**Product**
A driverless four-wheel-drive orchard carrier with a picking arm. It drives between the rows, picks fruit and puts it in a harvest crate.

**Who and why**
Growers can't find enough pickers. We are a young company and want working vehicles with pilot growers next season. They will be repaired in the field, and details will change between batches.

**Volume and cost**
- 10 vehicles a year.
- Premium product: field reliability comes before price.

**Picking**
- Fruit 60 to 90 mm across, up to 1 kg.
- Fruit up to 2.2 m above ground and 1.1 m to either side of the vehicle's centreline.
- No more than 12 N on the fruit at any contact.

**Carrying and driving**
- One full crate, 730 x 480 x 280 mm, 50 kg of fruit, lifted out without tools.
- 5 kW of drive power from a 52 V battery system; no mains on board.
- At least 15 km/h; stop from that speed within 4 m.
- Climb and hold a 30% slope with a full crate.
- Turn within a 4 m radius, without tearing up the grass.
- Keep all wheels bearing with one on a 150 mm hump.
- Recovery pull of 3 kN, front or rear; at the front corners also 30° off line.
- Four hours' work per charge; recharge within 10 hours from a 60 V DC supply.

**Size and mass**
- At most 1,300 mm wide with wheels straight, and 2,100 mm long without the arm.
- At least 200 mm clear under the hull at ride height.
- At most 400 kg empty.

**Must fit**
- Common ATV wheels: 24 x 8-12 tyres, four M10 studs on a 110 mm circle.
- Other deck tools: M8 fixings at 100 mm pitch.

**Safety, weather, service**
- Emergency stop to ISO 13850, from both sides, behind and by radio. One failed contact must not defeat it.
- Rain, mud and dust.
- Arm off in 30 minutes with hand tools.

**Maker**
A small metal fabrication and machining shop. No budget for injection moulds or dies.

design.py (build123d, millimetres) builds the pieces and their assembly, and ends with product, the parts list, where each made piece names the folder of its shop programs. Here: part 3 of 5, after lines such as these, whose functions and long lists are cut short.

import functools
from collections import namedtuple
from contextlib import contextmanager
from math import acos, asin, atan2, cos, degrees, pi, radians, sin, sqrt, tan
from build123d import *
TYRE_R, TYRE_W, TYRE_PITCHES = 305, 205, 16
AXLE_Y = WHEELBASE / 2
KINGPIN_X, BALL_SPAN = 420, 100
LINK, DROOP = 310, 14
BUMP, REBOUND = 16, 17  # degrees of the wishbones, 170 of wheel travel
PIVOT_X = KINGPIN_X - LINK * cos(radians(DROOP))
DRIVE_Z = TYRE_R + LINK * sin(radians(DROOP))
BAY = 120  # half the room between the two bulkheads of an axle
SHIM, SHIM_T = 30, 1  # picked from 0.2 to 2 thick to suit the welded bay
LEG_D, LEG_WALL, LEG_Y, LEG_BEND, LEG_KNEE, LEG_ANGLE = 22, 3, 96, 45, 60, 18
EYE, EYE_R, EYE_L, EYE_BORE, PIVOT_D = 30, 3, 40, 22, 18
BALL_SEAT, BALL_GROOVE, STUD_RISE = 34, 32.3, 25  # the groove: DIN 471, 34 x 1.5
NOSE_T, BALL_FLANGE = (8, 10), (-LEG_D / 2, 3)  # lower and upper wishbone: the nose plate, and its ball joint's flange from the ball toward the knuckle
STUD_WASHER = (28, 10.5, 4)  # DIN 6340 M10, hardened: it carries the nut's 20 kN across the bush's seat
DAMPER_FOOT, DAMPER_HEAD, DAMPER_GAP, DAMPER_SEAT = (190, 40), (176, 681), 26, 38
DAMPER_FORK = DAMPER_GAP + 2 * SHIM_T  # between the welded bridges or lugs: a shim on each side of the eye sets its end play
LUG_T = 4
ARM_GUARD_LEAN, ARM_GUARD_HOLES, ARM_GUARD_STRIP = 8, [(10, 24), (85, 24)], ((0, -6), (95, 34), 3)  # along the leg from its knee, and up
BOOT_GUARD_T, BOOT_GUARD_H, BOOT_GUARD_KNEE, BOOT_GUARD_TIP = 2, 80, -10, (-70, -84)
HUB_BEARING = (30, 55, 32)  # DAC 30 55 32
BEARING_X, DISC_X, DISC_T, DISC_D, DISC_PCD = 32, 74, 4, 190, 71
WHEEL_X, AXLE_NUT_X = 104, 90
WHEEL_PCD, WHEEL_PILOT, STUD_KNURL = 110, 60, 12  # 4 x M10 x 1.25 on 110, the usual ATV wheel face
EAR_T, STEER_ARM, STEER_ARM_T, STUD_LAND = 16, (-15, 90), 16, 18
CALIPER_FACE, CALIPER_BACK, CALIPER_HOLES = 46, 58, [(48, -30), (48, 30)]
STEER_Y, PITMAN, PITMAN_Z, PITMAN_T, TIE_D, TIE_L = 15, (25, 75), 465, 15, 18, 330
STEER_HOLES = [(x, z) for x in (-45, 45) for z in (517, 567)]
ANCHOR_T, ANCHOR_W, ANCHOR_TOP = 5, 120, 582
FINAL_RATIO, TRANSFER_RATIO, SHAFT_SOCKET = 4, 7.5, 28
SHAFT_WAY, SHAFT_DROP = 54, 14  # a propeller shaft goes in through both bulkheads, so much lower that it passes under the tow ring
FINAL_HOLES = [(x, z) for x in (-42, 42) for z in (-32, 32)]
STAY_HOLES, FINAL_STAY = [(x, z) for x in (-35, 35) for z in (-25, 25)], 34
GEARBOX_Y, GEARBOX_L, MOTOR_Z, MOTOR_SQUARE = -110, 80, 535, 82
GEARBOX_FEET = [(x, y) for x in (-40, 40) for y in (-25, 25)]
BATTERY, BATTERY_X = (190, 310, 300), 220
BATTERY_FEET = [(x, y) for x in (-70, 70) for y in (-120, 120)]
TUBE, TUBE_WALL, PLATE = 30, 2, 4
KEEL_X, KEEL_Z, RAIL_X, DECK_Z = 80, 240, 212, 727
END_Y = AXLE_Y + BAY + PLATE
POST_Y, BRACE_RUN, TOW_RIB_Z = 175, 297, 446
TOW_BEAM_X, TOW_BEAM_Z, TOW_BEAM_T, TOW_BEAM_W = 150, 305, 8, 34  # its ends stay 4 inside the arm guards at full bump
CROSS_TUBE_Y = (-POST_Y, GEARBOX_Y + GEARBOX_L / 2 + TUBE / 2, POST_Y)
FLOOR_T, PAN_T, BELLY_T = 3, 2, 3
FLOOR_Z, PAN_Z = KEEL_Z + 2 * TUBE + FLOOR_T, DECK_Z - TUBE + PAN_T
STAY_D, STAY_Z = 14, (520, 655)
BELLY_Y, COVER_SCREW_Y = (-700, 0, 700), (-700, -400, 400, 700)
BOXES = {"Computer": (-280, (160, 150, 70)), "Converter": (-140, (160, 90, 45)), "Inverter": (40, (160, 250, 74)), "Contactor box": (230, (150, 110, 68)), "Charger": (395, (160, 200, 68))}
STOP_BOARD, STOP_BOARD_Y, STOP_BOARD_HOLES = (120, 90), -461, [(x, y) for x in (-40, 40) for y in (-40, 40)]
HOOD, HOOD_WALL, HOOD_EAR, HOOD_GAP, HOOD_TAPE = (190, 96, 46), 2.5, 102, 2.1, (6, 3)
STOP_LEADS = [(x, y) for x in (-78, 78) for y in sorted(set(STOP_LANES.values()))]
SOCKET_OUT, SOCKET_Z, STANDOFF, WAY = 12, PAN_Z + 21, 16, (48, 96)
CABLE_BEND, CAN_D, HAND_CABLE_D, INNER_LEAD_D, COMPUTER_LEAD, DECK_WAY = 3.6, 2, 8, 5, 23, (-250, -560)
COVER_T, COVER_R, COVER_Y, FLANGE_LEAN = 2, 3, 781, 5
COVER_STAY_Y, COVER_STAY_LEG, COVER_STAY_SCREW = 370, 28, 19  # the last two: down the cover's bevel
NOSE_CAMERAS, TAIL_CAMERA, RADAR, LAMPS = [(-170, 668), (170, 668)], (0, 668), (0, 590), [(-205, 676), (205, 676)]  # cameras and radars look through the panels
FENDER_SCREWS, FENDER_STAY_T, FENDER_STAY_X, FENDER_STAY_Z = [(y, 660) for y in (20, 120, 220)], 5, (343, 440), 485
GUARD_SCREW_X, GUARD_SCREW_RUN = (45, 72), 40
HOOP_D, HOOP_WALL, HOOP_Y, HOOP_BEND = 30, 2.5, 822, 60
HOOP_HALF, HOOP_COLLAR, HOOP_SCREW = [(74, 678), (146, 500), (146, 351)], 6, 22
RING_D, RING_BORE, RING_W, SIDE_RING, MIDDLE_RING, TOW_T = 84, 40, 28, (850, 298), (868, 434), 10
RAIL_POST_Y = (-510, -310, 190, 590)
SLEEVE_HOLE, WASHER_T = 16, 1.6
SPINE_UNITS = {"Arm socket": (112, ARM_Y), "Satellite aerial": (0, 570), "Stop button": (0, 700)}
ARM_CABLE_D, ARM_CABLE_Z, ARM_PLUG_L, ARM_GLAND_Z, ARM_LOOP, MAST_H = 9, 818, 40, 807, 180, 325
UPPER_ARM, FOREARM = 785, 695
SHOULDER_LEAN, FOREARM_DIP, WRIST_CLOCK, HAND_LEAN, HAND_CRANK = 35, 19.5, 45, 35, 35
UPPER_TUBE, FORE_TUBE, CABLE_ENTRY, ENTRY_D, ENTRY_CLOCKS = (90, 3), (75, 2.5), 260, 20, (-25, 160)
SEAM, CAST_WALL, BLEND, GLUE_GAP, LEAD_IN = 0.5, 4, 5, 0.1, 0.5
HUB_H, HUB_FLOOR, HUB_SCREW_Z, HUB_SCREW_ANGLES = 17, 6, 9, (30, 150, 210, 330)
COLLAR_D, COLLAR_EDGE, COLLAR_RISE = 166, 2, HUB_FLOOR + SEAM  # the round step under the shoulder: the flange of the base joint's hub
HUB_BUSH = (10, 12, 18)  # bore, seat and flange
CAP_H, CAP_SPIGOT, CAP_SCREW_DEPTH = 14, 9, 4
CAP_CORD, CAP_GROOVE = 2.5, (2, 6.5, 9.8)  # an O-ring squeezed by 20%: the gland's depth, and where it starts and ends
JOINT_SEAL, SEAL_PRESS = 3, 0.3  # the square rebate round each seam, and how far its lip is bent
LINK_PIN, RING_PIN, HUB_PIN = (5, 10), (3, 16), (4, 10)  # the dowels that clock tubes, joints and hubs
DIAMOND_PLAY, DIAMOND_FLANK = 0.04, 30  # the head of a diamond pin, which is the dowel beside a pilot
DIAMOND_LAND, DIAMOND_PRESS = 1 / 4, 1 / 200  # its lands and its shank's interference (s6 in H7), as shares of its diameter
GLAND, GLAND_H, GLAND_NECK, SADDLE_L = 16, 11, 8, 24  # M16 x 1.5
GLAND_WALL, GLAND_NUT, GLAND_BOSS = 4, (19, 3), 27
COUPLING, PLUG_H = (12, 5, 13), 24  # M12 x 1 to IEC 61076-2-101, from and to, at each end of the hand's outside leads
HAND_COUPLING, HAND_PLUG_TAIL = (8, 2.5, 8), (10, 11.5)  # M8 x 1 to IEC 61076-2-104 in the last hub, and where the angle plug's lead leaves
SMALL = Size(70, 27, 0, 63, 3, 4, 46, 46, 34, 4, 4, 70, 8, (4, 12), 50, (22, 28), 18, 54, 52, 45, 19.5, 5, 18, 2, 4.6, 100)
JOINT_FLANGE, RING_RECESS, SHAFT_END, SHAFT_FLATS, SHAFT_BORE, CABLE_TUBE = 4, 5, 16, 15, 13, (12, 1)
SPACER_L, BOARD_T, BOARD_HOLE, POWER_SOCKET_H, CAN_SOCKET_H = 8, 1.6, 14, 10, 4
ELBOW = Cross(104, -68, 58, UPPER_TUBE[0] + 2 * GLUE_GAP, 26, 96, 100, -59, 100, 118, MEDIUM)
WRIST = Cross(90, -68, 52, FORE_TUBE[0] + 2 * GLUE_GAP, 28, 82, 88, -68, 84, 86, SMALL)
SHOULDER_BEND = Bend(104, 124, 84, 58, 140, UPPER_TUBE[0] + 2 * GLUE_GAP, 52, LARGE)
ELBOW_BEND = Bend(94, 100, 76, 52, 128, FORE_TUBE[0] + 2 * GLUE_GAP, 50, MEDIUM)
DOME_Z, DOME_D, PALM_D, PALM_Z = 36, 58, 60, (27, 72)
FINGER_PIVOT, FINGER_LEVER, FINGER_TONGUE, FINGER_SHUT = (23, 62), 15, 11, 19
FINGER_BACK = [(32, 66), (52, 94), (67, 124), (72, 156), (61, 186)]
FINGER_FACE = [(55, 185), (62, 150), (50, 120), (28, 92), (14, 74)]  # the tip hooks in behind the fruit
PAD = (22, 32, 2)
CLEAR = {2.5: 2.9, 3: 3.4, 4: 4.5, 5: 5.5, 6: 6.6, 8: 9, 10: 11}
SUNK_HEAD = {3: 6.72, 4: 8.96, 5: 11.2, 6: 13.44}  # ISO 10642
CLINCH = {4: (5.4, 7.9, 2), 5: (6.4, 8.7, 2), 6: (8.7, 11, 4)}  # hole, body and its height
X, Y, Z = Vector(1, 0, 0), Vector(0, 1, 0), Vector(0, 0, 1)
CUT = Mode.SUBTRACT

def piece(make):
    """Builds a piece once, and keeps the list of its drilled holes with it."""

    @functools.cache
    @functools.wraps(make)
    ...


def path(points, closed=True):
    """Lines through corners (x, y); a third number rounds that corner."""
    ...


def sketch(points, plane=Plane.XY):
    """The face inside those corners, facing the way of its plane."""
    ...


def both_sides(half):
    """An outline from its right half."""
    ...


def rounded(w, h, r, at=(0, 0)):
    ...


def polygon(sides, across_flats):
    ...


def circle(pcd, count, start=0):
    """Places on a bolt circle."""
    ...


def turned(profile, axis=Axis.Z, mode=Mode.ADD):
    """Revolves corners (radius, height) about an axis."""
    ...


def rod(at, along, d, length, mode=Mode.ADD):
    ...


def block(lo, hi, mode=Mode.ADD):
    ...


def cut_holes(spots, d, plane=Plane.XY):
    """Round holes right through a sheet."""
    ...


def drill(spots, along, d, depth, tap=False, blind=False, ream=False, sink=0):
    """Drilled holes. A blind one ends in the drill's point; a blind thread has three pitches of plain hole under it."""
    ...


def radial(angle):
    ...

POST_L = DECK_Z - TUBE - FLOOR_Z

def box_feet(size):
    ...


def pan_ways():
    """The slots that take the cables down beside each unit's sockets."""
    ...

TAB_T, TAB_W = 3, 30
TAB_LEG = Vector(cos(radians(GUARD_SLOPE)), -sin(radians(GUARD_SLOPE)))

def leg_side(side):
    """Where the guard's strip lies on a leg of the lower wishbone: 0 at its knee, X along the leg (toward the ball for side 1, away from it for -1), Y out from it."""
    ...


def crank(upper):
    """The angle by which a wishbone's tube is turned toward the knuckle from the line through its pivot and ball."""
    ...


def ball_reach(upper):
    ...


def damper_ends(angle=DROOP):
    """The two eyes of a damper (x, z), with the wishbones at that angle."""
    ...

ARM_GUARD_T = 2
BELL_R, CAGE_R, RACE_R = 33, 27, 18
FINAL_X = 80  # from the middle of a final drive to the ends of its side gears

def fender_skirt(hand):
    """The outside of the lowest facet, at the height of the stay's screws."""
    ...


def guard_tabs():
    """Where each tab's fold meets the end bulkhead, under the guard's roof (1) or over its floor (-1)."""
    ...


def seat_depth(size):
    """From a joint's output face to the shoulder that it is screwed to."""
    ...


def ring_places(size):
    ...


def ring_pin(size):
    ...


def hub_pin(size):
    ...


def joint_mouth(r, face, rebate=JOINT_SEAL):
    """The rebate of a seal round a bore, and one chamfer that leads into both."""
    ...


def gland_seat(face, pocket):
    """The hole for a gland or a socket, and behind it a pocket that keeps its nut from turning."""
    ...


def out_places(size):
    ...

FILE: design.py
@piece
def make_tube_bush():
    """Steadies the cable tube in the board, next to the encoder's ring."""
    with BuildPart() as p:
        bore, seat = CABLE_TUBE[0] / 2 + 0.02, BOARD_HOLE / 2 + 0.03
        turned([(bore, -1), (8, -1), (8, 0), (seat, 0), (seat, 2.5), (seat - 0.3, 3), (bore + 0.3, 3), (bore, 2.7)])
    return p.part


@piece
def make_joint_seal(size):
    """Lies in the rebate of one link; its lip bears on the face of the next, outside the hub's fit."""
    with BuildPart() as p:
        r, floor, lip = size.d / 2, -SEAM - JOINT_SEAL, SEAM + SEAL_PRESS
        turned([(r + 0.6, floor), (r + JOINT_SEAL + 0.05, floor), (r + JOINT_SEAL + 0.05, floor + 1.7), (r + 1.5, floor + 1.7), (r + 2.7, lip), (r + 2, lip), (r + 0.6, floor + 1.7)])
    return p.part


@piece
def make_dowel(d, length):
    with BuildPart() as p:
        turned([(0, 0), (0.4 * d, 0), (d / 2, 0.1 * d), (d / 2, length - 0.1 * d), (0.4 * d, length), (0, length)])
    return p.part


@piece
def make_diamond_dowel(d, length, depth):
    """Its round shank is pressed so deep into a face at z = 0, and ends inside it. The head bears on two lands, along Y, and gives way along X, toward the pilot."""
    with BuildPart() as p:
        tip, r, shank, lead = depth - length, (d - DIAMOND_PLAY) / 2, d * (1 + DIAMOND_PRESS) / 2, d / 8
        turned([(0, tip), (r - lead, tip), (r, tip + lead), (r, LEAD_IN), (shank, LEAD_IN), (shank, depth - lead), (shank - lead, depth), (0, depth)])
        x = DIAMOND_LAND * d / 2
        y = sqrt(r ** 2 - x ** 2)
        for s in (-1, 1):
            relief = [(s * x, y), (s * (x + y * tan(radians(DIAMOND_FLANK))), 0), (s * x, -y), (s * d, -y), (s * d, y)]
            extrude(sketch(relief, Plane.XY.offset(tip)), LEAD_IN - tip, mode=CUT)
    return p.part


def hub_rise(size):
    return COLLAR_RISE * (size.d > size.hub_d)


def joint_hub_profile(size):
    """Where the reducer is wider than the link over it, a flange covers its screws and runs on its seal."""
    r, top, rim = size.hub_d / 2 - 0.02, hub_rise(size) + HUB_H, COLLAR_D / 2
    flange = [(r + SEAM, SEAM), (rim, SEAM), (rim, HUB_FLOOR - COLLAR_EDGE), (rim - COLLAR_EDGE, HUB_FLOOR), (r, HUB_FLOOR)] if hub_rise(size) else []
    return [(HUB_BUSH[1] / 2, -3), (9.5, -3), (9.98, -2.5), (9.98, 0), (r, 0), *flange, (r, top - 1), (r - 1, top), (r - size.rim, top), (r - size.rim, HUB_FLOOR, 1),
            (HUB_BUSH[1] / 2 + LEAD_IN, HUB_FLOOR), (HUB_BUSH[1] / 2, HUB_FLOOR - LEAD_IN)]


@piece
def make_joint_hub(size):
    with BuildPart() as p:
        turned(joint_hub_profile(size))
        drill([(*c, HUB_FLOOR) for c in out_places(size)], -Z, CLEAR[size.out_screw], HUB_FLOOR + 1)
        drill([(*hub_pin(size), HUB_FLOOR)], -Z, HUB_PIN[0], HUB_FLOOR + 1, ream=True)
        for a in HUB_SCREW_ANGLES:
            drill([radial(a) * (size.hub_d / 2) + Z * (hub_rise(size) + HUB_SCREW_Z)], -radial(a), size.hub_screw[0], size.rim + 1, tap=True)
    return p.part


@piece
def make_cable_bush():
    """Lines the hole of a hub, where the leads twist."""
    with BuildPart() as p:
        bore, seat, flange = (d / 2 for d in HUB_BUSH)
        turned([(bore, -8), (seat - 0.3, -8), (seat + 0.03, -7), (seat + 0.03, 0), (flange, 0), (flange, 1), (bore, 1, 0.9)])
    return p.part


# ---------------------------------------------------------------- the arm's links

def hub_screws(outside):
    """The countersunk screws that hold a link of that diameter on a hub, each facing out."""
    return [Plane(radial(a) * (outside / 2 - 0.5) + Z * HUB_SCREW_Z, z_dir=radial(a)) for a in HUB_SCREW_ANGLES]


def hub_holes(size, outside, z=0):
    d = size.hub_screw[0]
    for screw in hub_screws(outside):
        drill([screw.origin + screw.z_dir * 0.5 + Z * z], -screw.z_dir, CLEAR[d], (outside - size.d) / 2 + 1, sink=SUNK_HEAD[d] + 1)


# A machined end of a casting: its face, its outside diameter, its bores (diameter, depth, diameter as cast) and its seal's rebate.
End = namedtuple("End", "face outside bores rebate", defaults=[0])
SHOULDER_L, CORE_STOCK = 9, 2


def ring_holes(size, face):
    """The tapped holes and the dowel's hole in the shoulder for a joint whose output face is that plane."""
    seat = face.offset(-seat_depth(size))
    drill([seat.from_local_coords((*c, 0)) for c in ring_places(size)], -face.z_dir, size.ring_screw, 13, tap=True, blind=True)
    drill([seat.from_local_coords((*ring_pin(size), 0))], -face.z_dir, RING_PIN[0] + 0.05, 6.5, blind=True)


def link_pins(face, outside, depth):
    """The two dowels through a socket and its tube, each facing out."""
    return [Plane(face.origin - face.z_dir * depth / 2 + face.x_dir * (s * outside / 2), z_dir=face.x_dir * s) for s in (-1, 1)]


def pin_holes(pins, wall):
    for pin in pins:
        drill([pin.origin], -pin.z_dir, LINK_PIN[0], wall + 1, ream=True)

def seat_end(size, face, outside):
    depth = seat_depth(size) - SEAM
    return End(face.offset(-SEAM), outside, [(size.d + 0.04, depth, size.d - 2 * CORE_STOCK), (size.can_d + 1, depth + SHOULDER_L + 3, size.can_d + 1 - 2 * CORE_STOCK)], JOINT_SEAL)


def bore_ends(ends):
    for face, _, bores, rebate in ends:
        joint_mouth(bores[0][0] / 2, face, rebate)
        for d, depth, _ in bores:
            rod(face.origin, -face.z_dir, d, depth, CUT)


def cap_faces(c):
    """The two capped ends of a housing, and their outside diameters."""
    return (Plane((0, 0, c.end), x_dir=X, z_dir=Z), c.d), (Plane((0, c.back, 0), x_dir=X, z_dir=-Y), c.back_d)


def cap_screws(face, d):
    return [Plane(face.origin + X * (s * d / 2) - face.z_dir * CAP_SCREW_DEPTH, z_dir=X * s) for s in (-1, 1)]


def output_face(c):
    return Plane((0, c.seam, 0), x_dir=X, z_dir=Y)


def cross_outside(c, stock=0):
    """The two barrels, blended into each other; with stock, each end stands out as a shallow cone."""
    a, b, f, slope = c.d / 2, c.back_d / 2, c.front_d / 2, 0.1 * bool(stock)
    foot, top, back, front = c.start - stock, c.end + stock, c.back - stock, c.seam - SEAM + stock
    turned([(0, foot - 10), (a, foot - 10), (a, top), (0, top + slope * a)])
    revolve(sketch([(0, back - slope * b), (b, back), (b, -8), (f, 8), (f, front), (0, front + slope * f)], Plane.XY.rotated((0, 45, 0))), Axis.Y)
    fillet([edge for edge in edges() if edge.geom_type not in (GeomType.CIRCLE, GeomType.LINE)], BLEND)
    turned([(0, foot - slope * a), (a + BLEND, foot + slope * BLEND), (a + BLEND, foot - 12), (0, foot - 12)], mode=CUT)


def cross_room(c, prints=1, mode=CUT):
    """The core: thinner where the bores are machined, and running on into its prints."""
    s, w, stock = c.size, c.waist / 2, CORE_STOCK
    socket, floor, cap, back = c.socket / 2 - 4, c.start + c.socket_depth + 3, c.d / 2 - CAST_WALL - 1 - stock, c.back_d / 2 - CAST_WALL - 1 - stock
    mouth = min(socket, w)
    turned([(0, c.start - prints), (socket, c.start - prints), (socket, floor - 3), (mouth, floor - 2.5), (mouth, floor), (w, floor + max(w - mouth, 1)), (w, c.end - CAP_SPIGOT - 5), (cap, c.end - CAP_SPIGOT - 1), (cap, c.end + prints), (0, c.end + prints)], mode=mode)
    seat, room, ring = c.seam - seat_depth(s), min(c.back_d, c.front_d) / 2 - CAST_WALL, s.can_d / 2 + 0.5 - stock
    turned([(0, c.back - prints), (back, c.back - prints), (back, c.back + CAP_SPIGOT + 1), (room, c.back + CAP_SPIGOT + 5), (room, seat - SHOULDER_L - 3), (ring, seat - SHOULDER_L), (ring, seat + stock),
            (s.d / 2 - stock, seat + stock), (s.d / 2 - stock, c.seam + prints), (0, c.seam + prints)], Axis.Y, mode=mode)


def cross_ends(c):
    socket = End(Plane((0, 0, c.start), x_dir=X, z_dir=-Z), c.d, [(c.socket + 0.02, c.socket_depth, c.socket - 8)], c.rebate)
    caps = [End(face, d, [(d - 2 * CAST_WALL - 2, CAP_SPIGOT + 5, min(d - 2 * (CAST_WALL + 1 + CORE_STOCK), room))]) for (face, d), room in zip(cap_faces(c), (c.waist, c.front_d - 2 * CAST_WALL))]
    return [*caps, socket, seat_end(c.size, output_face(c), c.front_d)]


@piece
def make_housing(c):
    with BuildPart() as p:
        cross_outside(c)
        cross_room(c)
        bore_ends(cross_ends(c))
        ring_holes(c.size, output_face(c))
        for face, d in cap_faces(c):
            for screw in cap_screws(face, d):
                drill([screw.origin], -screw.z_dir, 3.2, CAST_WALL + 2)
        if c.socket_depth < HUB_H:
            hub_holes(c.size, c.d, c.start - SEAM)
        else:
            pin_holes(link_pins(cross_ends(c)[2].face, c.d, c.socket_depth), (c.d - c.socket) / 2)
    return p.part


def bend_line(b, start, end):
    return Plane.XZ * path([(0, start), (0, b.rise, b.radius), (end, b.rise)], closed=False)


def bend_end(b):
    return Plane((b.run, 0, b.rise), x_dir=-Y, z_dir=X)


def pipe(b, d, start, end, mode=Mode.ADD):
    sweep(Face(Wire.make_circle(d / 2, Plane.XY.offset(start))), bend_line(b, start, end), mode=mode)


def bend_outside(b, stock=0):
    end = b.run - SEAM * (not b.socket)
    pipe(b, b.d, SEAM - stock, end + stock)
    if b.collar > b.d:
        turned([(0, SEAM - stock), (b.collar / 2, SEAM - stock), (b.collar / 2, HUB_H + 1), (b.d / 2 - 1, b.rise - b.radius - 0.5), (0, b.rise - b.radius - 0.5)])
    if stock:
        turned([(0, SEAM - stock), (b.collar / 2, SEAM - stock), (0, SEAM - stock - 0.05 * b.collar)])
        turned([(0, end + stock), (b.d / 2, end + stock), (0, end + stock + 0.05 * b.d)], Axis((0, 0, b.rise), X))


def bend_room(b, prints=1, mode=CUT):
    room, s, foot, axis, stock = b.d / 2 - CAST_WALL, b.size, b.rise - b.radius, Axis((0, 0, b.rise), X), CORE_STOCK
    mouth = min(s.d / 2 - 4, room)
    turned([(0, -prints), (s.d / 2 - 4, -prints), (s.d / 2 - 4, HUB_H - 2 * (mouth == room)), (mouth, HUB_H + 2), (room, foot), (0, foot)], mode=mode)
    revolve(Face(Wire.make_circle(room, Plane.XY.offset(foot))), Axis((b.radius, 0, foot), Y), 90, mode=mode)
    if b.socket:
        lip = b.socket / 2 - 3
        turned([(0, b.radius), (room, b.radius), (room, b.run - b.socket_depth - 14), (lip, b.run - b.socket_depth - 4), (lip, b.run + prints), (0, b.run + prints)], axis, mode=mode)
    else:
        seat, ring = b.run - seat_depth(s), s.can_d / 2 + 0.5 - stock
        turned([(0, b.radius), (room, b.radius), (room, seat - SHOULDER_L - 3), (ring, seat - SHOULDER_L), (ring, seat + stock), (s.d / 2 - stock, seat + stock), (s.d / 2 - stock, b.run + prints), (0, b.run + prints)], axis, mode=mode)


def bend_ends(b):
    hub = End(Plane((0, 0, SEAM), x_dir=X, z_dir=-Z), b.collar, [(b.size.d + 0.02, HUB_H - SEAM, b.size.d - 8)])
    return [End(bend_end(b), b.d, [(b.socket + 0.02, b.socket_depth, b.socket - 6)]) if b.socket else seat_end(b.size, bend_end(b), b.d), hub]


@piece
def make_bend(b):
    with BuildPart() as p:
        bend_outside(b)
        bend_room(b)
        bore_ends(bend_ends(b))
        hub_holes(b.size, b.collar)
        if b.socket:
            pin_holes(link_pins(bend_end(b), b.d, b.socket_depth), (b.d - b.socket) / 2)
        else:
            ring_holes(b.size, bend_end(b))
    return p.part


# A long link: its bend, tube and housing, its length between the axes, the housing's twist, and where round the tube the hand's cable goes in.
Link = namedtuple("Link", "bend tube housing reach twist entry")
UPPER_LINK = Link(SHOULDER_BEND, UPPER_TUBE, ELBOW, UPPER_ARM, 0, ENTRY_CLOCKS[0])
FORE_LINK = Link(ELBOW_BEND, FORE_TUBE, WRIST, FOREARM, -WRIST_CLOCK, ENTRY_CLOCKS[1])


def tube_length(link):
    return link.reach + link.housing.start + link.housing.socket_depth - link.bend.run + link.bend.socket_depth


def tube_pins(link):
    """In the bend's socket, and in the housing's."""
    d = link.tube[0]
    return (link_pins(Plane(Z * 0, x_dir=X, z_dir=-Z), d, link.bend.socket_depth),
            link_pins(Plane(Z * tube_length(link), x_dir=radial(link.twist), z_dir=Z), d, link.housing.socket_depth))


@piece
def make_arm_tube(link):
    with BuildPart() as p:
        (d, wall), out = link.tube, radial(link.entry - 90)
        rod((0, 0, 0), Z, d, tube_length(link))
        rod((0, 0, 0), Z, d - 2 * wall, tube_length(link), CUT)
        drill([out * (d / 2) + Z * CABLE_ENTRY], -out, ENTRY_D, wall + 2)  # for the hand's cable
        for pins in tube_pins(link):
            pin_holes(pins, wall)
    return p.part


def saddle_face(section):
    """The seat of a saddle's socket, which leans back along the tube by 45 degrees."""
    out = (-Y - Z).normalized()
    return Plane(Y * (section[1] - section[0]) / 2 + out * SADDLE_L, x_dir=X, z_dir=out)


@piece
def make_cable_saddle(section):
    """Bonded over the hole on the far side of a tube"""
    with BuildPart() as p:
        r, face = section[0] / 2 + GLUE_GAP, saddle_face(section)
        rod((0, 0, -32), Z, 2 * r + 5, 54)
        extrude(sketch(rounded(34, 52, 12, (0, -5)), Plane.XZ), 60, mode=Mode.INTERSECT)
        rod(face.origin, -face.z_dir, GLAND_BOSS, 40)
        rod((0, 0, -50), Z, 2 * r, 100, CUT)
        gland_seat(face, 45)
    return p.part


@piece
def make_gland():
    with BuildPart() as p:
        extrude(sketch(polygon(6, 18)), 4)
        turned([(0, -GLAND_NECK), (GLAND / 2, -GLAND_NECK), (GLAND / 2, 0), (8.5, 0), (8.5, GLAND_H, 2.5), (0, GLAND_H)])
        rod((0, 0, -GLAND_NECK), Z, ARM_CABLE_D, GLAND_NECK + GLAND_H, CUT)
    return p.part


@piece
def make_cable_socket():
    with BuildPart() as p:
        d, _, top = COUPLING
        extrude(sketch(polygon(6, 18)), 4)
        turned([(0, -GLAND_NECK), (GLAND / 2, -GLAND_NECK), (GLAND / 2, 0), (d / 2, 0), (d / 2, top), (0, top)])
    return p.part


@piece
def make_cable_plug():
    with BuildPart() as p:
        d, low, top = COUPLING
        turned([(d / 2, low), (d / 2 + 1.5, low), (d / 2 + 1.5, top + 1), (d / 2, top + 2), (HAND_CABLE_D / 2 + 0.5, PLUG_H), (0, PLUG_H), (0, top), (d / 2, top)])
    return p.part


@piece
def make_hand_socket():
    """Potted and pressed into the last hub, it shuts the wrist whether the hand is on or off."""
    with BuildPart() as p:
        (_, seat, flange), (d, _, top) = HUB_BUSH, HAND_COUPLING
        turned([(0, -8), (seat / 2 - 0.3, -8), (seat / 2 + 0.03, -7), (seat / 2 + 0.03, 0), (flange / 2, 0), (flange / 2, 1.5), (d / 2, 1.5), (d / 2, top), (0, top)])
    return p.part


@piece
def make_hand_plug():
    with BuildPart() as p:
        (d, low, top), (tail, z) = HAND_COUPLING, HAND_PLUG_TAIL
        turned([(d / 2, low), (d / 2 + 1.5, low), (d / 2 + 1.5, z + 4, 2), (0, z + 4), (0, top), (d / 2, top)])
        rod((0, 0, z), -Y, 6, tail)
    return p.part


@piece
def make_gland_nut():
    with BuildPart() as p:
        extrude(sketch(polygon(6, GLAND_NUT[0])), -GLAND_NUT[1])
        cut_holes([(0, 0)], GLAND)
    return p.part


@piece
def make_cap(d, cable):
    with BuildPart() as p:
        r, spigot, (gland, start, end) = d / 2, d / 2 - CAST_WALL - 1.15, CAP_GROOVE
        root, foot = spigot + 0.15 - gland, -end - 1.4
        turned([(0, CAP_H), (0.62 * r, CAP_H), (0.66 * r, 12), (r - 5, 11, 3), (r - 3, 5), (r, 5, 1), (r, 0), (spigot, 0), (spigot, -start), (root, -start), (root, -end), (spigot, -end),
                (spigot, foot + 0.5), (spigot - 0.5, foot), (spigot - 4, foot), (spigot - 4, 8, 2), (0.6 * r, 10), (0, 10)])
        for s in (-1, 1):
            block((s * (spigot - 7) - 4.5, -3.5, -2 * CAP_SCREW_DEPTH), (s * (spigot - 7) + 4.5, 3.5, 0))
            rod((s * spigot, 0, -CAP_SCREW_DEPTH), X * -s, 2.3, 10, CUT)
        if cable:
            rod((0, 0, CAP_H), -Z, GLAND_BOSS, GLAND_NECK - 1)
            gland_seat(Plane.XY.offset(CAP_H), GLAND_NECK)
    return p.part


def cap_ring_bore(d):
    return d - 2 * (CAST_WALL + 1 + CAP_GROOVE[0])


@piece
def make_o_ring(bore, cord):
    with BuildPart() as p:
        Torus((bore + cord) / 2, cord / 2)
    return p.part


# ---------------------------------------------------------------- hand

HAND_AXIS = Plane((0, 0, DOME_Z), x_dir=Vector(1, 0, 0).rotate(Axis.Y, HAND_CRANK), z_dir=Z.rotate(Axis.Y, HAND_CRANK))
HAND_SLEEVE, ACTUATOR_D, ACTUATOR_Z, PALM_SPIGOT, PALM_NECK = 81, 22, (2, 46), 36, 46
ACTUATOR_SCREWS = circle(16, 3)
PALM_RINGS = [(PALM_SPIGOT - 2 * CAP_GROOVE[0], 16.5), (ACTUATOR_D, 39)]  # the O-rings on the palm's spigot and round the actuator: bore and height
PALM_SCREWS = [Plane((0, s * PALM_NECK / 2, PALM_Z[0] - 4.5), z_dir=Y * s) for s in (-1, 1)]
FINGER_ANGLES, PIN_L = (60, 180, 300), 30


@piece
def make_hand_body():
    with BuildPart() as p:
        r, dome, bore = HAND_SLEEVE / 2, DOME_D / 2, SMALL.d / 2 + 0.1
        turned([(0, SEAM), (r, SEAM), (r, HUB_H, 3), (dome + 5, HUB_H + 5), (dome + 5, HUB_H + 11, 2), (dome - 1, HUB_H + 12), (dome - 1, DOME_Z), (0, DOME_Z)])
        add(HAND_AXIS * Solid.make_sphere(dome))
        rod(HAND_AXIS.origin, HAND_AXIS.z_dir, PALM_NECK, PALM_Z[0])
        extrude(HAND_AXIS.offset(PALM_Z[0]) * Face(Wire.make_circle(30)), 10, mode=CUT)
        turned([(0, 0), (bore, 0), (bore, HUB_H), (dome - 4, HUB_H), (dome - 8, DOME_Z), (0, DOME_Z + 6)], mode=CUT)
        rod(HAND_AXIS.origin, HAND_AXIS.z_dir, PALM_SPIGOT, PALM_Z[0], CUT)
        hub_holes(SMALL, HAND_SLEEVE)
        for screw in PALM_SCREWS:
            drill([HAND_AXIS.from_local_coords(screw.origin)], -screw.z_dir, 3.2, (PALM_NECK - PALM_SPIGOT) / 2 + 1)
    return p.part


@piece
def make_palm():
    """The fingers' slots run down to the floor of its cup and drain it; the actuator's own wiper seals the rod."""
    with BuildPart() as p:
        (low, high), r, (x, z), spigot = PALM_Z, PALM_D / 2, FINGER_PIVOT, PALM_SPIGOT / 2 - 0.15
        turned([(ACTUATOR_D / 2 + 0.15, low - 14), (spigot - 0.5, low - 14), (spigot, low - 13.5), (spigot, low), (PALM_NECK / 2, low), (r, low + 16, 20), (r, high - 2, 4), (r - 8, high), (12.5, high), (12.5, ACTUATOR_Z[1] + 3),
                (3.5, ACTUATOR_Z[1] + 3), (3.5, ACTUATOR_Z[1]), (ACTUATOR_D / 2 + 0.15, ACTUATOR_Z[1])])
        gland, start, end = CAP_GROOVE
        for bore, middle in PALM_RINGS:
            turned([(bore / 2 + u, middle + v) for u, v, _ in rounded(gland, end - start, 0, (gland / 2, 0))], mode=CUT)
        for c in ACTUATOR_SCREWS:
            turned([(0, 0), (SUNK_HEAD[3] / 2, 0), (CLEAR[3] / 2, (CLEAR[3] - SUNK_HEAD[3]) / 2), (CLEAR[3] / 2, -3), (0, -3)], Axis((*c, ACTUATOR_Z[1] + 3), Z), CUT)
        for screw in PALM_SCREWS:
            rod(screw.origin, -screw.z_dir, 2.3, 10.2, CUT)
        for a in FINGER_ANGLES:
            side = Plane((0, 0, 0), x_dir=radial(a), z_dir=radial(a).cross(Z))
            extrude(sketch([(8, ACTUATOR_Z[1] + 3), (r + 2, ACTUATOR_Z[1] + 3), (r + 2, high + 1), (8, high + 1)], side), FINGER_TONGUE / 2 + 0.3, both=True, mode=CUT)
            for s in (-1, 1):
                rod(radial(a) * x + Z * z + side.z_dir * s * PIN_L / 2, side.z_dir * s, 6, 12, CUT)
            drill([radial(a) * x + Z * z + side.z_dir * PIN_L / 2], -side.z_dir, 3, PIN_L + 0.5, ream=True)
    return p.part


@piece
def make_finger():
    """Lies in XZ on the +X side of the hand's axis; its round nose runs in the groove of the spool."""
    with BuildPart() as p:
        x, z = FINGER_PIVOT
        curve = lambda points: [(*c, 60) for c in points]
        blade = [(FINGER_BACK[0][0] + 4, PALM_Z[1] + 5), *curve(FINGER_BACK[1:-1]), (*FINGER_BACK[-1], 2), (*FINGER_FACE[0], 2), FINGER_FACE[1], *curve(FINGER_FACE[2:-1]), (FINGER_FACE[-1][0] + 4, PALM_Z[1] + 9)]
        extrude(sketch(blade, Plane.XZ), 24, both=True)
        extrude(sketch(both_sides([(14, PALM_Z[1]), (22, 104, 80), (15, FINGER_BACK[-1][1], 12)]), Plane.YZ), 90, mode=Mode.INTERSECT)
        extrude(sketch([(x - 5, z - 5, 3), (x + 6, z - 6, 4), (x + 14, PALM_Z[1] + 14), (x + 6, PALM_Z[1] + 18), (x - 5, z + 6)], Plane.XZ), FINGER_TONGUE / 2, both=True)
        nose = x - FINGER_LEVER
        extrude(sketch([(nose, z - 2.3), (nose + 2.5, z - 2.3), (x, z - 5), (x, z + 6), (nose + 2.5, z + 2.3), (nose, z + 2.3)], Plane.XZ), FINGER_TONGUE / 2, both=True)
        rod((nose, -FINGER_TONGUE / 2, z), Y, 5.8, FINGER_TONGUE)
        rod((x, -10, z), Y, 3.3, 20, CUT)
    return p.part


@piece
def make_finger_pad():
    with BuildPart() as p:
        extrude(sketch(rounded(*PAD[:2], 6)), PAD[2])
    return p.part


SPOOL_Z = (FINGER_PIVOT[1] - 6, FINGER_PIVOT[1] + 6)
SPOOL_PROFILE = [(0, -6), (10, -6), (10, -3.15), (4, -3.15), (4, 3.15), (10, 3.15), (10, 6), (0, 6)]


@piece
def make_spool():
    with BuildPart() as p:
        turned(SPOOL_PROFILE)
        drill([(0, 0, 6)], -Z, 4, 13, tap=True)
    return p.part


@piece
def make_hand_actuator():
    with BuildPart() as p:
        low, high = ACTUATOR_Z
        turned([(0, low), (ACTUATOR_D / 2, low), (ACTUATOR_D / 2, high), (3.02, high), (3.02, high - 40), (0, high - 40)])
        drill([(*c, high) for c in ACTUATOR_SCREWS], -Z, 3, 6, tap=True, blind=True)
    return p.part


@piece
def make_hand_rod():
    with BuildPart() as p:
        turned([(0, ACTUATOR_Z[1] - 33), (3, ACTUATOR_Z[1] - 33), (3, SPOOL_Z[0]), (2, SPOOL_Z[0]), (2, SPOOL_Z[1] - 1), (0, SPOOL_Z[1] - 1)])
    return p.part


# ---------------------------------------------------------------- standard parts

HEADS = {"ISO4762": {2.5: (4.5, 2.5), 3: (5.5, 3), 4: (7, 4), 5: (8.5, 5), 6: (10, 6), 8: (13, 8)}, "ISO7380": {3: (5.7, 1.65), 4: (7.6, 2.2), 5: (9.5, 2.75), 6: (10.5, 3.3)},
         "TAPPING": {2.9: (5.5, 2.4), 3.9: (7.4, 3.2), 4.8: (9.1, 4)}, "ISO4017": {8: (13, 5.3), 10: (16, 6.4)}}
NUTS = {"ISO7040": {5: (8, 4.7, 6.2), 8: (13, 6.8, 9.2), 10: (16, 8.4, 11.4), 16: (24, 14.8, 19.6)}, "ISO4032": {10: (16, 8.4, 8.4)}, "ISO4035": {12: (18, 6, 6), 20: (30, 10, 10)}}


@piece
def make_screw(standard, d, length):
    with BuildPart() as p:
        r = d / 2
        if standard == "ISO10642":
            turned([(0, 0), (SUNK_HEAD[d] / 2, 0), (r, r - SUNK_HEAD[d] / 2), (r, -length), (0, -length)])
            top = 0
        else:
            wide, top = HEADS[standard][d]
            rod((0, 0, 0), -Z, d, length)
            if standard == "ISO4017":
                extrude(sketch(polygon(6, wide)), top)
            else:
                turned([(0, 0), (wide / 2, 0), *([(wide / 2, top)] if standard == "ISO4762" else [(wide / 2, 0.2 * top), (0.26 * wide, top)]), (0, top)])
        if standard != "ISO4017":
            extrude(sketch(polygon(6, 0.55 * d), Plane.XY.offset(top)), -0.4 * d, mode=CUT)
    return p.part


@piece
def make_nut(standard, d):
    with BuildPart() as p:
        wide, high, top = NUTS[standard][d]
        extrude(sketch(polygon(6, wide)), high)
        rod((0, 0, 0), Z, wide - 1, top)
        rod((0, 0, 0), Z, d, top, CUT)
    return p.part


@piece
def make_set_screw(d, length):
    with BuildPart() as p:
        rod((0, 0, 0), -Z, d, length)
        extrude(sketch(polygon(6, d / 2)), -d / 2, mode=CUT)
    return p.part


@piece
def make_clinch_nut(d):
    with BuildPart() as p:
        hole, body, h = CLINCH[d]
        turned([(d / 2, -0.9), (hole / 2, -0.9), (hole / 2, 0), (body / 2, 0), (body / 2, h), (d / 2, h)])
    return p.part


@piece
def make_pin():
    """The knurl on its last 8 mm bites into the palm."""
    with BuildPart() as p:
        turned([(0, 0), (1.5, 0), (1.5, PIN_L - 9), (1.54, PIN_L - 8), (1.54, PIN_L), (0, PIN_L)])
    return p.part


# ---------------------------------------------------------------- putting it together

places, bodies, standard, steps = {}, {"frame": []}, {}, [[]]
joins, joints, loops, couples, drives, springs, stops, cables, arm_joints, frames = [], [], [], [], [], [], [], [], [], {}
STAND = Rot(90, 0, 0)  # stands a plate up, with its thickness toward -y
ENDS = {"front": Rot(0, 0, 0), "rear": Rot(0, 0, 180)}
FASTENERS = {"ISO4762": "Cap screw", "ISO7380": "Button screw", "ISO10642": "Sunk screw", "ISO4017": "Hex bolt", "TAPPING": "Tapping screw", "ISO7040": "Lock nut", "ISO4032": "Nut", "ISO4035": "Thin nut", "ISO7089": "Washer", "ISO4026": "Set screw"}


def spot(frame, *point):
    return (frame * Pos(*point)).position


def aim(frame, *way):
    return spot(frame, *way) - frame.position


def facing(point, z_dir, x_dir=None):
    return Plane(point, x_dir=x_dir, z_dir=z_dir).location


def put(name, place, body="frame"):
    places.setdefault(name, []).append(place)
    bodies.setdefault(body, []).append(copy := f"{name}-{len(places[name])}")
    return copy


def fit(copies, *moves, **more):
    """A step of the assembly; the moves lead from the place outward."""
    step = {"put": [copies] if isinstance(copies, str) else copies, **more}
    if len(moves) == 1:
        step |= {"from": moves[0].normalized(), "travel": round(moves[0].length)}
    elif moves:
        step["path"] = moves
    steps[-1].append(step)
    return copies


@contextmanager
def group(name, *moves, **more):
    """What is built aside, and then comes in as one."""
    steps.append([])
    yield
    inner = steps.pop()
    steps[-1].append({"group": name, "steps": inner})
    fit("@" + name, *moves, **more)


def fasten(spec, spots, body="frame", moves=None):
    """Screws, nuts or washers, each from the way that its place faces."""
    kind, size = spec.split()
    standard[name := f"{FASTENERS[kind]} {size}"] = {"bought": spec}
    travel, ways = 20 if kind in NUTS or "x" not in size else float(size.split("x")[1]) + 5, {}
    for place in spots:
        ways.setdefault(tuple(round(v, 4) for v in aim(place, Z)), []).append(put(name, place, body))
    for way, copies in ways.items():
        fit(copies, *(moves or [Vector(way) * travel]))
    return [copy for copies in ways.values() for copy in copies]


def screw_panel(spec, spots):
    """Screws that bear on plastic, each on a washer."""
    fasten("ISO7089 M6", spots)
    fasten(spec, [place * Pos(0, 0, WASHER_T) for place in spots])


def grommet(name, sheet, place, body="frame", way=Z):
    join("snap", sheet, fit(put(name, place, body), aim(place, way * 12)))


def screw_gland(name, place, body="frame", wall=GLAND_WALL):
    fit(put("Gland nut", place * Pos(0, 0, -wall), body), aim(place, Z * -40))
    fit(put(name, place, body), aim(place, Z * 15))


def plug_in(socket, body="frame"):
    fit(put("Cable plug", socket, body), aim(socket, Z * 12))


def clinch(d, sheet, place):
    join("press", sheet, fit(put(f"Clinch nut M{d}", place), aim(place, Z * 6)))


def dowel(size, seat, place, body):
    spec = "{}x{}".format(*size)
    standard["Dowel " + spec] = {"bought": "ISO2338 " + spec}
    join("press", seat, fit(put("Dowel " + spec, place, body), aim(place, Z * (size[1] + 5))))


def diamond_dowel(size, seat, face, at, body):
    """Pressed into the loose piece on an anvil, with its lands across the radius; it slides into the pieces that it clocks."""
    place = face * facing(Vector(*at), Z, Vector(*at))
    join("press", seat, fit(put("Dowel {}x{}".format(*size), place, body), aim(place, Z * -15)))


def seat_stud(eye, stud, body):
    join("press", eye, fit(put("Taper bush", stud * Pos(0, 0, STUD_RISE), body), aim(stud, Z * -25)))


def lock_stud(stud, grip, body, moves=None):
    fit(put("Washer M10", stud * Pos(0, 0, STUD_RISE + grip), body), *(moves or [aim(stud, Z * 20)]))
    fasten("ISO7040 M10", [stud * Pos(0, 0, STUD_RISE + grip + STUD_WASHER[2])], body, moves)


def join(how, copy, *others):
    joins.extend([copy, other, how] for other in others)


def hinge(name, on, moves, point, axis, kind="hinge", **more):
    joints.append({"name": name, "type": kind, "on": on, "moves": moves, "at": point, "axis": axis, **more})


def build_frame():
    """MAG-welded in a jig, then powder coated as one."""
    keels = fit([put("Keel tube", Pos(s * KEEL_X, 0, KEEL_Z + TUBE / 2)) for s in (-1, 1)])
    plates = {end: (put("End bulkhead", turn * Pos(0, PLATE - END_Y, 0) * STAND), put("Inner bulkhead", turn * Pos(0, BAY + PLATE - AXLE_Y, 0) * STAND)) for end, turn in ENDS.items()}
    bulkheads = fit([plate for pair in plates.values() for plate in pair], Z * 60)
    crosses = fit([put("Cross tube", Pos(0, y, KEEL_Z + 1.5 * TUBE) * Rot(0, 0, 90)) for y in CROSS_TUBE_Y], Z * 60)
    join("weld", fit(floor := put("Floor plate", Pos(0, 0, FLOOR_Z - FLOOR_T)), Z * 60), *crosses)
    for keel in keels:
        join("weld", keel, *bulkheads, *crosses)
    for end, e in zip(ENDS, (-1, 1)):
        for s, keel in zip((-1, 1), keels):
            face = facing((s * (KEEL_X + TUBE / 2 + PLATE * (s == e)), e * (AXLE_Y - BAY - PLATE), 0), X * -e, Y * -e)
            join("weld", fit(put("Gusset", face), X * s * 60), keel, plates[end][1])
    props = fit([put("Tow gusset", facing((s * KEEL_X - TOW_BEAM_T / 2, PLATE - END_Y, KEEL_Z + TUBE), X, Y)) for s in (-1, 1)], Z * 60)
    for keel, prop in zip(keels, props):
        join("weld", prop, keel, plates["front"][0])
    join("weld", fit(put("Tow beam", Pos(0, PLATE - END_Y, TOW_BEAM_Z)), Y * 60), plates["front"][0], *props)
    corners = [(sx, sy) for sx in (-1, 1) for sy in (-1, 1)]
    posts = fit([put("Frame post", Pos(sx * RAIL_X, sy * POST_Y, FLOOR_Z + POST_L / 2) * Rot(90 * sy, 0, 0)) for sx, sy in corners], Z * 60)
    braces = fit([put("Frame brace", Pos(sx * RAIL_X, sy * (POST_Y + TUBE / 2 + BRACE_RUN / 2), DECK_Z - TUBE - BRACE_RUN / 2) * Rot(0, 0, 90 - 90 * sy) * Rot(45, 0, 0)) for sx, sy in corners], Z * 400)
    decks = dict(zip((-1, 1), fit([put("Deck tube", Pos(s * RAIL_X, 0, DECK_Z - TUBE / 2)) for s in (-1, 1)], Z * 60)))
    for (sx, sy), post, brace in zip(corners, posts, braces):
        join("weld", post, floor, brace, decks[sx])
        join("weld", brace, decks[sx])
        for stay in fit([put("Pod stay", facing((sx * (RAIL_X + TUBE / 2), sy * POST_Y, z), X * sx)) for z in STAY_Z], X * sx * 60):
            join("weld", stay, post)
    bridges = fit([put("Damper bridge", turn * Pos(0, y - AXLE_Y, 0) * STAND) for turn in ENDS.values() for y in (-DAMPER_FORK / 2, DAMPER_FORK / 2 + LUG_T)], Z * 80)
    with group("deck pan", Z * 60):
        pan = fit(put("Deck pan", Pos(0, 0, PAN_Z - PAN_T)))
        for y, size in BOXES.values():
            for x, dy in box_feet(size):
                clinch(5, pan, facing((x, y + dy, PAN_Z - PAN_T), -Z))
    for s, deck in decks.items():
        join("weld", deck, *bulkheads, *bridges, pan, *fit([put("Rail post", Pos(s * RAIL_X, y, DECK_Z)) for y in RAIL_POST_Y], Z * 60))
    for (sx, sy), brace in zip(corners, braces):
        side, hand = Rot(0, 0, 90 - 90 * sx), -sx * sy
        skirt = fender_skirt(hand)
        plate = side * Pos(0, -hand * AXLE_Y, 0) * facing(skirt.offset(FENDER_STAY_T * (hand > 0)).origin, skirt.z_dir * -hand, X)
        join("weld", brace, fit(put("Fender stay", plate), X * sx * 60))
        join("weld", decks[sx], fit(put("Cover stay", Pos(0, sy * COVER_STAY_Y, 0) * side), X * sx * 60))
    for end, turn in ENDS.items():
        rings = [("Middle tow plate", 0, MIDDLE_RING)] + [("Side tow plate", s * HOOP_HALF[-1][0], SIDE_RING) for s in (-1, 1) if end == "front"]
        for name, x, (y, z) in rings:
            plate = fit(put(name, turn * facing((x + TOW_T / 2, 0, 0), -X, -Y)), aim(turn, Y * -60))
            join("weld", plate, plates[end][0], fit(put("Tow ring", turn * facing((x, -y, z), X)), aim(turn, X * (60 if x >= 0 else -60))))
        for s in (-1, 1):
            rib = fit(put("Tow rib", turn * facing((0, -END_Y, TOW_RIB_Z + PLATE * (s > 0)), Z * -s, X * s)), aim(turn, X * s * 150))
            join("weld", rib, plates[end][0], f"Middle tow plate-{len(places['Middle tow plate'])}")
    for tab in guard_tabs():
        join("weld", plates["front"][0], sheet := fit(put("Guard tab", tab.location), Y * -150))
        clinch(6, sheet, tab.location * facing(TAB_LEG * GUARD_SCREW_RUN + TAB_LEG.cross(Z) * TAB_T, TAB_LEG.cross(Z)))
    for k, s in enumerate((-1, 1), 1):
        join("weld", fit(put("Hoop spigot", hoop_leg(s)), Z * 60), f"Side tow plate-{k}")


def hoop_leg(side):
    return facing((side * HOOP_HALF[-1][0], -HOOP_Y, HOOP_HALF[-1][1]), Z, X * side)


def build_electrics():
    grommet("Deck grommet", "Deck pan-1", Pos(*SPINE_UNITS["Arm socket"], PAN_Z))
    for at in pan_ways():
        grommet("Way grommet", "Deck pan-1", Pos(*at, PAN_Z))
    for x, y in STOP_LEADS:
        grommet("Lead grommet", "Deck pan-1", Pos(x, STOP_BOARD_Y + y, PAN_Z))
    for x, z in LAMPS:
        grommet("Lamp grommet", "End bulkhead-2", facing((x, END_Y, z), Y))
    feet = [Pos(x, STOP_BOARD_Y + y, PAN_Z - PAN_T) for x, y in STOP_BOARD_HOLES]
    join("press", "Deck pan-1", *fit([put("Board standoff", foot) for foot in feet], Z * -20))
    fit(put("Stop board", Pos(0, STOP_BOARD_Y, PAN_Z - PAN_T + STANDOFF)), Z * 60)
    fasten("ISO7380 M3x6", [foot * Pos(0, 0, STANDOFF + BOARD_T) for foot in feet])
    hood = Pos(0, STOP_BOARD_Y, PAN_Z)
    join("glue", "Deck pan-1", fit(put("Hood seal", hood), Z * 60))
    fit(put("Stop hood", hood), Z * 60)
    fasten("TAPPING 3.9x13", [hood * Pos(s * HOOD_EAR, 0, 6) for s in (-1, 1)])


def build_sensors():
    for end, cameras in (("front", NOSE_CAMERAS), ("rear", [TAIL_CAMERA])):
        turn = ENDS[end]
        for name, (x, z) in [("Radar", RADAR), *(("Camera", at) for at in cameras)]:
            fit(put(name, turn * facing((x, -END_Y, z), -Y)), aim(turn, Y * -35))
            fasten("ISO4035 M20x1.5", [turn * facing((x, PLATE - END_Y, z), Y)], moves=[aim(turn, Y * 30), Z * 250])

def build_drive_line():
    gearbox, motor = Pos(0, GEARBOX_Y, 0), facing((0, GEARBOX_Y + GEARBOX_L / 2, MOTOR_Z), Y, X)
    with group("power unit", X * 500):
        fit([put("Gearbox case", gearbox), put("Gearbox input", gearbox * facing((0, 0, MOTOR_Z), Y, X), "motor rotor"), put("Gearbox output", gearbox * facing((0, 0, DRIVE_Z), Y, X), "propeller")])
        fit([put("Traction stator", motor), put("Traction rotor", motor, "motor rotor")], Y * 40)
        fasten("ISO4762 M8x25", [motor * Pos(x * MOTOR_SQUARE, y * MOTOR_SQUARE, 12) for x in (-1, 1) for y in (-1, 1)])
    fasten("ISO4762 M8x20", [facing((x, GEARBOX_Y + y, FLOOR_Z - FLOOR_T), -Z) for x, y in GEARBOX_FEET])
    hinge("traction", "frame", "propeller", (0, GEARBOX_Y, DRIVE_Z), Y, after=RIDE_HEIGHT)
    hinge("traction rotor", "frame", "motor rotor", motor.position, Y)
    couples.append({"follows": "traction rotor", "drive": "traction", "ratio": TRANSFER_RATIO, "between": ["Gearbox input-1", "Gearbox output-1"], "unit": True})
    # The rated torque holds to 4.7 km/h; from there to 17 km/h the field is weakened, and the 5 kW give 75 Nm at the top speed.
    drives.append({"joint": "traction", "by": ["Traction stator-1", "Traction rotor-1"], "rated": 275, "peak": 415, "speed": 3600, "brake": True})
    for (end, turn), e in zip(ENDS.items(), (-1, 1)):
        start = GEARBOX_Y + e * (GEARBOX_L / 2 - SHAFT_SOCKET + 0.5)
        fit(put(f"{end.title()} propeller shaft", facing((0, start, DRIVE_Z), Y * e, X), "propeller"), Y * e * 32, Z * -SHAFT_DROP, Y * e * 900)
        axle = turn * Pos(0, -AXLE_Y, DRIVE_Z)
        gears = {s: put("Side gear", axle * facing((0, 0, 0), X * s, Y), corner_name(end, s) + " side gear") for s in (-1, 1)}
        pinion = put("Drive pinion", axle * facing((0, 0, 0), Y, X), "propeller")
        fit([put("Final drive case", axle), pinion, *gears.values()], aim(axle, Y * -32), aim(axle, X * 400))
        fasten("ISO4762 M8x16", [axle * facing((x, BAY + PLATE, z), Y) for x, z in FINAL_HOLES])
        for x, z in STAY_HOLES:  # they take the axle's torque to the end bulkhead
            for name, y in (("Axle stay", SHIM_T - BAY), ("Shim washer", -BAY)):
                fit(put(name, axle * facing((x, y, z), Y)), aim(axle, X * 10 * x))
            fasten("ISO4762 M8x50", [axle * facing((x, -BAY - PLATE, z), -Y)])
        for s, gear in gears.items():
            name = corner_name(end, s) + " side gear"
            hinge(name, "frame", name, spot(axle, s * FINAL_X / 2, 0, 0), X)
            couples.append({"follows": name, "drive": "traction", "ratio": 1 / FINAL_RATIO, "between": [gear, pinion], "unit": True})
    for s in (-1, 1):
        fit(put("Battery", Pos(s * BATTERY_X, 0, FLOOR_Z)), X * s * 350)
    fasten("ISO4762 M8x20", [facing((s * BATTERY_X + x, y, FLOOR_Z - FLOOR_T), -Z) for s in (-1, 1) for x, y in BATTERY_FEET])
    fit(put("Belly plate", Pos(0, 0, KEEL_Z - BELLY_T)), Z * -60)
    fasten("TAPPING 4.8x13", [facing((s * KEEL_X, y, KEEL_Z - BELLY_T), -Z) for s in (-1, 1) for y in BELLY_Y])


def corner_name(end, side):
    return f"{end} {'left' if (side > 0) == (end == 'front') else 'right'}"


LEAD_WHEEL = "rear right wheel"
RIDE_HEIGHT = {corner_name(end, side) + " suspension": 0 for end in ENDS for side in (-1, 1)}


def build_wishbone(name, corner, side, boss, upper, guard_side):
    body, knuckle = f"{name} {'upper' if upper else 'lower'} arm", name + " knuckle"
    up = 1 if upper else -1
    level = corner * Pos(PIVOT_X, 0, DRIVE_Z + up * BALL_SPAN) * Rot(0, DROOP, 0)
    arm, stud = level * Rot(180 * upper, 0, 0) * Rot(0, -crank(upper), 0), corner * Pos(KINGPIN_X, 0, TYRE_R + up * BALL_SPAN) * Rot(180 * upper, 0, 0)
    ball, kind = arm * Pos(ball_reach(upper), 0, -LEG_D / 2 - BALL_FLANGE[upper]), "Upper ball" if upper else "Ball"
    seat_stud(boss, stud, knuckle)
    with group(body, Z * up * 120):
        tube = fit(put("Wishbone tube", arm, body))
        eyes = fit([put("Wishbone eye", arm * Pos(0, s * LEG_Y, 0) * STAND, body) for s in (-1, 1)], aim(arm, X * -40))
        nose = fit(put("Upper nose plate" if upper else "Lower nose plate", arm * Pos(0, 0, -LEG_D / 2 - NOSE_T[upper]), body), aim(arm, Z * -40))
        join("weld", tube, *eyes, nose)
        join("weld", fit(put("Pivot tube", arm * STAND, body), aim(arm, X * -40)), *eyes)
        if guard_side:
            face, strip = arm * leg_side(guard_side), ARM_GUARD_STRIP[2]
            join("weld", tube, fit(put("Guard strip", face * facing((0, strip * (guard_side > 0), 0), Y * -guard_side, X * guard_side), body), aim(face, Y * 40)))
        if upper:
            join("weld", nose, *fit([put("Damper lug", level * Pos(DAMPER_FOOT[0], y, DAMPER_FOOT[1]) * Rot(0, crank(upper), 0) * STAND, body) for y in (-DAMPER_FORK / 2, DAMPER_FORK / 2 + LUG_T)], aim(level, Z * 40)))
        for s, eye in zip((-1, 1), eyes):
            join("press", eye, fit(put("Pivot bush", arm * facing((0, s * (LEG_Y + EYE_L / 2), 0), Y * s), body), aim(arm, Y * s * 40)))
        fit(put("Pivot shaft", level * STAND), aim(level, Y * 260))
        shell, _ = fit([put(kind + " joint", ball, body), put(kind + " stud", stud, knuckle)], aim(arm, Z * 40))
        join("press", nose, shell)
        join("snap", shell, fit(put("Ball joint circlip", ball * Pos(0, 0, BALL_FLANGE[upper] - NOSE_T[upper] - 1.5), body), aim(arm, Z * -15)))
        if guard_side:
            fit(put("Arm guard A" if guard_side > 0 else "Arm guard B", face * Pos(0, strip, 0), body), aim(face, Y * 40))
            fasten("ISO7380 M5x12", [face * facing((guard_side * x, strip + ARM_GUARD_T, z), Y) for x, z in ARM_GUARD_HOLES], body)
            fasten("ISO7040 M5", [face * facing((guard_side * x, 0, z), -Y) for x, z in ARM_GUARD_HOLES], body)
    lock_stud(stud, EAR_T, knuckle, [aim(stud, Z * 18), aim(corner, Y * -150 * side + X * -90)])
    return body, level, stud.position


def build_tie_rod(name, corner, hand, boss, anchor):
    body, knuckle = name + " tie rod", name + " knuckle"
    outer = spot(corner, KINGPIN_X + STEER_ARM[0], hand * STEER_ARM[1], TYRE_R + STEER_ARM_T / 2 + STUD_RISE)
    inner = spot(corner, PITMAN[0], hand * (STEER_Y + PITMAN[1]), PITMAN_Z - STUD_RISE)
    along = (outer - inner).normalized()
    up, middle = (Z - along * along.Z).normalized(), (outer + inner) / 2
    seat_stud(boss, facing(outer, -Z), knuckle)
    with group(body, Z * 120):
        fit(put("Tie rod", facing(middle, along), body))
        for s, ball, holder in ((1, outer, knuckle), (-1, inner, anchor)):
            with group(f"{body} end {s}", along * s * 40):
                fit([put("Rod end", facing(ball, up * -s, along * -s), body), put("Rod end stud", facing(ball, Z * -s), holder)])
                fasten("ISO4035 M12", [facing(middle + along * s * (TIE_L / 2 + 6), along * -s)], body, [along * -s * 35])
    lock_stud(facing(outer, -Z), STEER_ARM_T, knuckle)
    hinge(body, knuckle, body, outer, along, "ball")
    loops.append({"between": [body, anchor], "type": "ball", "at": inner, "axis": Z})
    return inner


def build_corner(end, side):
    name = corner_name(end, side)
    corner = ENDS[end] * Pos(0, -AXLE_Y, 0) * Rot(0, 0, 90 - 90 * side)
    knuckle, wheel, out, across = name + " knuckle", name + " wheel", aim(corner, X), aim(corner, Y)
    upright = frames[knuckle] = corner * Pos(KINGPIN_X, 0, TYRE_R) * Rot(90 - 90 * side, 0, 0)
    spindle = frames[wheel] = facing(upright.position, out, across)
    with group(name + " corner", out * 500):
        boss = fit(put("Knuckle", upright, knuckle))
        races = fit([put("Hub bearing outer", spindle * Pos(0, 0, BEARING_X), knuckle), put("Hub bearing inner", spindle * Pos(0, 0, BEARING_X), wheel)], out * 50)
        join("press", boss, races[0])
        join("snap", boss, fit(put("Circlip", spindle * Pos(0, 0, BEARING_X + HUB_BEARING[2]), knuckle), out * 20))
        with group(name + " hub", out * 50):
            hub = fit(put("Hub", spindle, wheel))
            join("press", hub, *fit([put("Wheel stud", spindle * Pos(*c, WHEEL_X - 10), wheel) for c in circle(WHEEL_PCD, 4, 45)], out * -30))
            fit(put("Brake disc", spindle * Pos(0, 0, DISC_X), wheel), out * -60)
            fit([put("Disc bolt", spindle * facing((*c, DISC_X), -Z), wheel) for c in circle(DISC_PCD, 4)], out * -25)
        join("press", hub, races[1])
        lower, lower_level, lower_ball = build_wishbone(name, corner, side, boss, False, -side * (end == "front"))
        hinge(name + " suspension", "frame", lower, lower_level.position, -across, range=[-REBOUND, BUMP], holds_by="load")
        hinge(knuckle, lower, knuckle, lower_ball, Z, "ball")
        frames[name + " tie rod"] = build_tie_rod(name, corner, side, boss, "pitman" if end == "front" else "frame")
        upper, upper_level, upper_ball = build_wishbone(name, corner, side, boss, True, 0)
        hinge(upper, "frame", upper, upper_level.position, -across)
        loops.append({"between": [upper, knuckle], "type": "ball", "at": upper_ball, "axis": Z})
        # Each constant-velocity joint bends about two axes through its middle.
        inner, along = spot(corner, PIVOT_X, 0, DRIVE_Z), aim(lower_level, X)
        gear, shaft, cages = name + " side gear", name + " half shaft", (name + " inner cage", name + " outer cage")
        parts = [put("Inner joint", facing(inner, -out, across), gear), put("Outer joint", spindle, wheel), put("Half shaft", facing(inner, along), shaft)]
        fit(parts + [put("Joint cage", facing(point, along), cage) for point, cage in zip((inner, spindle.position), cages)], out * -98, along * -420)
        fit(put("Caliper", upright, knuckle), aim(upright, Y * -80))
        if end == "front":
            fit(put("Boot guard", upright, knuckle), aim(upright, X * -22), aim(upright, Y * -80))
        fasten("ISO4762 M8x25", [upright * facing((x, -CALIPER_BACK - BOOT_GUARD_T * (end == "front"), z), -Y) for x, z in CALIPER_HOLES], knuckle)
        fasten("ISO7089 M16", [spindle * Pos(0, 0, AXLE_NUT_X)], wheel, [out * 30])
        fasten("ISO7040 M16", [spindle * Pos(0, 0, AXLE_NUT_X + 3)], wheel, [out * 30])
    hinge(wheel, knuckle, wheel, spot(spindle, 0, 0, BEARING_X + HUB_BEARING[2] / 2), X)
    hinge(cages[0], gear, cages[0], inner, across)
    hinge(shaft, cages[0], shaft, inner, along.cross(across))
    hinge(cages[1], shaft, cages[1], spindle.position, along.cross(across))
    loops.extend({"between": [cages[1], wheel], "at": spindle.position + across * s * RACE_R, "axis": across} for s in ((-1, 1) if wheel == LEAD_WHEEL else (0,)))
    for up, level in ((-1, lower_level), (1, upper_level)):
        for s in (-1, 1):
            fit(put("Pivot shim", level * facing((0, s * BAY, 0), Y * -s)), Z * up * 40)
            fit(put("Pivot bolt", level * facing((0, s * (BAY + PLATE), 0), Y * s)), aim(level, Y * s * 35))


def build_steering():
    axle = Pos(0, -AXLE_Y, 0)
    column = axle * Pos(0, STEER_Y, PITMAN_Z + PITMAN_T)
    studs = {end: [Pos(frames[corner_name(end, s) + " tie rod"]) for s in (-1, 1)] for end in ENDS}
    with group("steering unit", Z * 45, X * 600):
        fit([put("Steering case", column), put("Steering shaft", column, "pitman")])
        with group("pitman arm", Z * -30):
            pitman = fit(put("Pitman arm", column * Pos(0, 0, -PITMAN_T), "pitman"))
            for stud in studs["front"]:
                seat_stud(pitman, stud, "pitman")
        fit(put("Pitman washer", column * facing((0, 0, -PITMAN_T), -Z), "pitman"), Z * -20)
        fasten("ISO4017 M8x20", [column * facing((0, 0, -PITMAN_T - 3), -Z)], "pitman")
    fasten("ISO4762 M8x16", [axle * facing((x, BAY + PLATE, z), Y) for x, z in STEER_HOLES], moves=[Y * 60, X * 500])
    hinge("steering", "frame", "pitman", column.position, Z, range=[-34, 34])  # 33 degrees at the inner wheel, 23 at the outer
    drives.append({"joint": "steering", "by": ["Steering case-1", "Steering shaft-1"], "rated": 60, "peak": 110, "speed": 36, "brake": True})
    axle = ENDS["rear"] * axle
    with group("toe anchor", Z * 45, X * 600):
        anchor = fit(put("Toe anchor", axle * Pos(0, BAY, 0) * STAND))
        join("weld", anchor, eyes := fit(put("Toe block", axle * Pos(0, 0, PITMAN_Z)), aim(axle, Y * -40)))
        for stud in studs["rear"]:
            seat_stud(eyes, stud, "frame")
    fit(put("Brake actuator", axle * Pos(0, BAY + PLATE, 0)), aim(axle, Y * 85), X * 80, Z * -145, X * 450)
    for s, front, rear in zip((-1, 1), *studs.values()):
        lock_stud(front, PITMAN_T, "pitman", [Z * 19, Y * 2 + X * s * 58, Z * 300])
        lock_stud(rear, PITMAN_T, "frame", [Z * 300])
    fasten("ISO4762 M8x25", [axle * facing((x, BAY - ANCHOR_T, z), -Y) for x, z in STEER_HOLES])


def build_damper(end, side):
    name = corner_name(end, side)
    corner = ENDS[end] * Pos(0, -AXLE_Y, 0) * Rot(0, 0, 90 - 90 * side)
    foot, head = (spot(corner, point) for point in damper_ends())
    up, across, tube, piston, arm = (head - foot).normalized(), aim(corner, Y), name + " damper", name + " damper rod", name + " upper arm"
    top, bottom = facing(head, -up, across.cross(-up)), facing(foot, up, across.cross(up))
    with group(tube, aim(corner, X * 450), turn={"at": head, "axis": across, "angle": -15}):
        pair = fit([put("Damper body", top, tube), put("Damper rod", bottom, piston)])
        spring = fit(put("Road spring", bottom * Pos(0, 0, DAMPER_SEAT)), up * 260)
        fit(put("Spring collar", top, tube), up * 70)
    for eye, body, way in ((foot, arm, across.cross(up)), (head, "frame", Z)):
        fit([put("Pivot shim", facing(eye + across * s * (DAMPER_FORK / 2), across * -s), body) for s in (-1, 1)], way * 70)
        fasten("ISO4017 M10x50", [facing(eye + across * side * -(DAMPER_FORK / 2 + LUG_T), across * -side)], body)
        fasten("ISO7040 M10", [facing(eye + across * side * (DAMPER_FORK / 2 + LUG_T), across * side)], body)
    hinge(tube, "frame", tube, head, across)
    hinge(piston, tube, piston, foot, up, "slide")
    loops.append({"between": [piston, arm], "at": foot, "axis": across})
    springs.append({"copy": spring, "from": [piston, foot + up * DAMPER_SEAT], "to": [tube, head - up * DAMPER_SEAT]})
    stops.extend({"joint": name + " suspension", "at": angle, "between": pair} for angle in (-REBOUND, BUMP))


DECK_SOCKET = Pos(*DECK_WAY, DECK_Z + COVER_T)
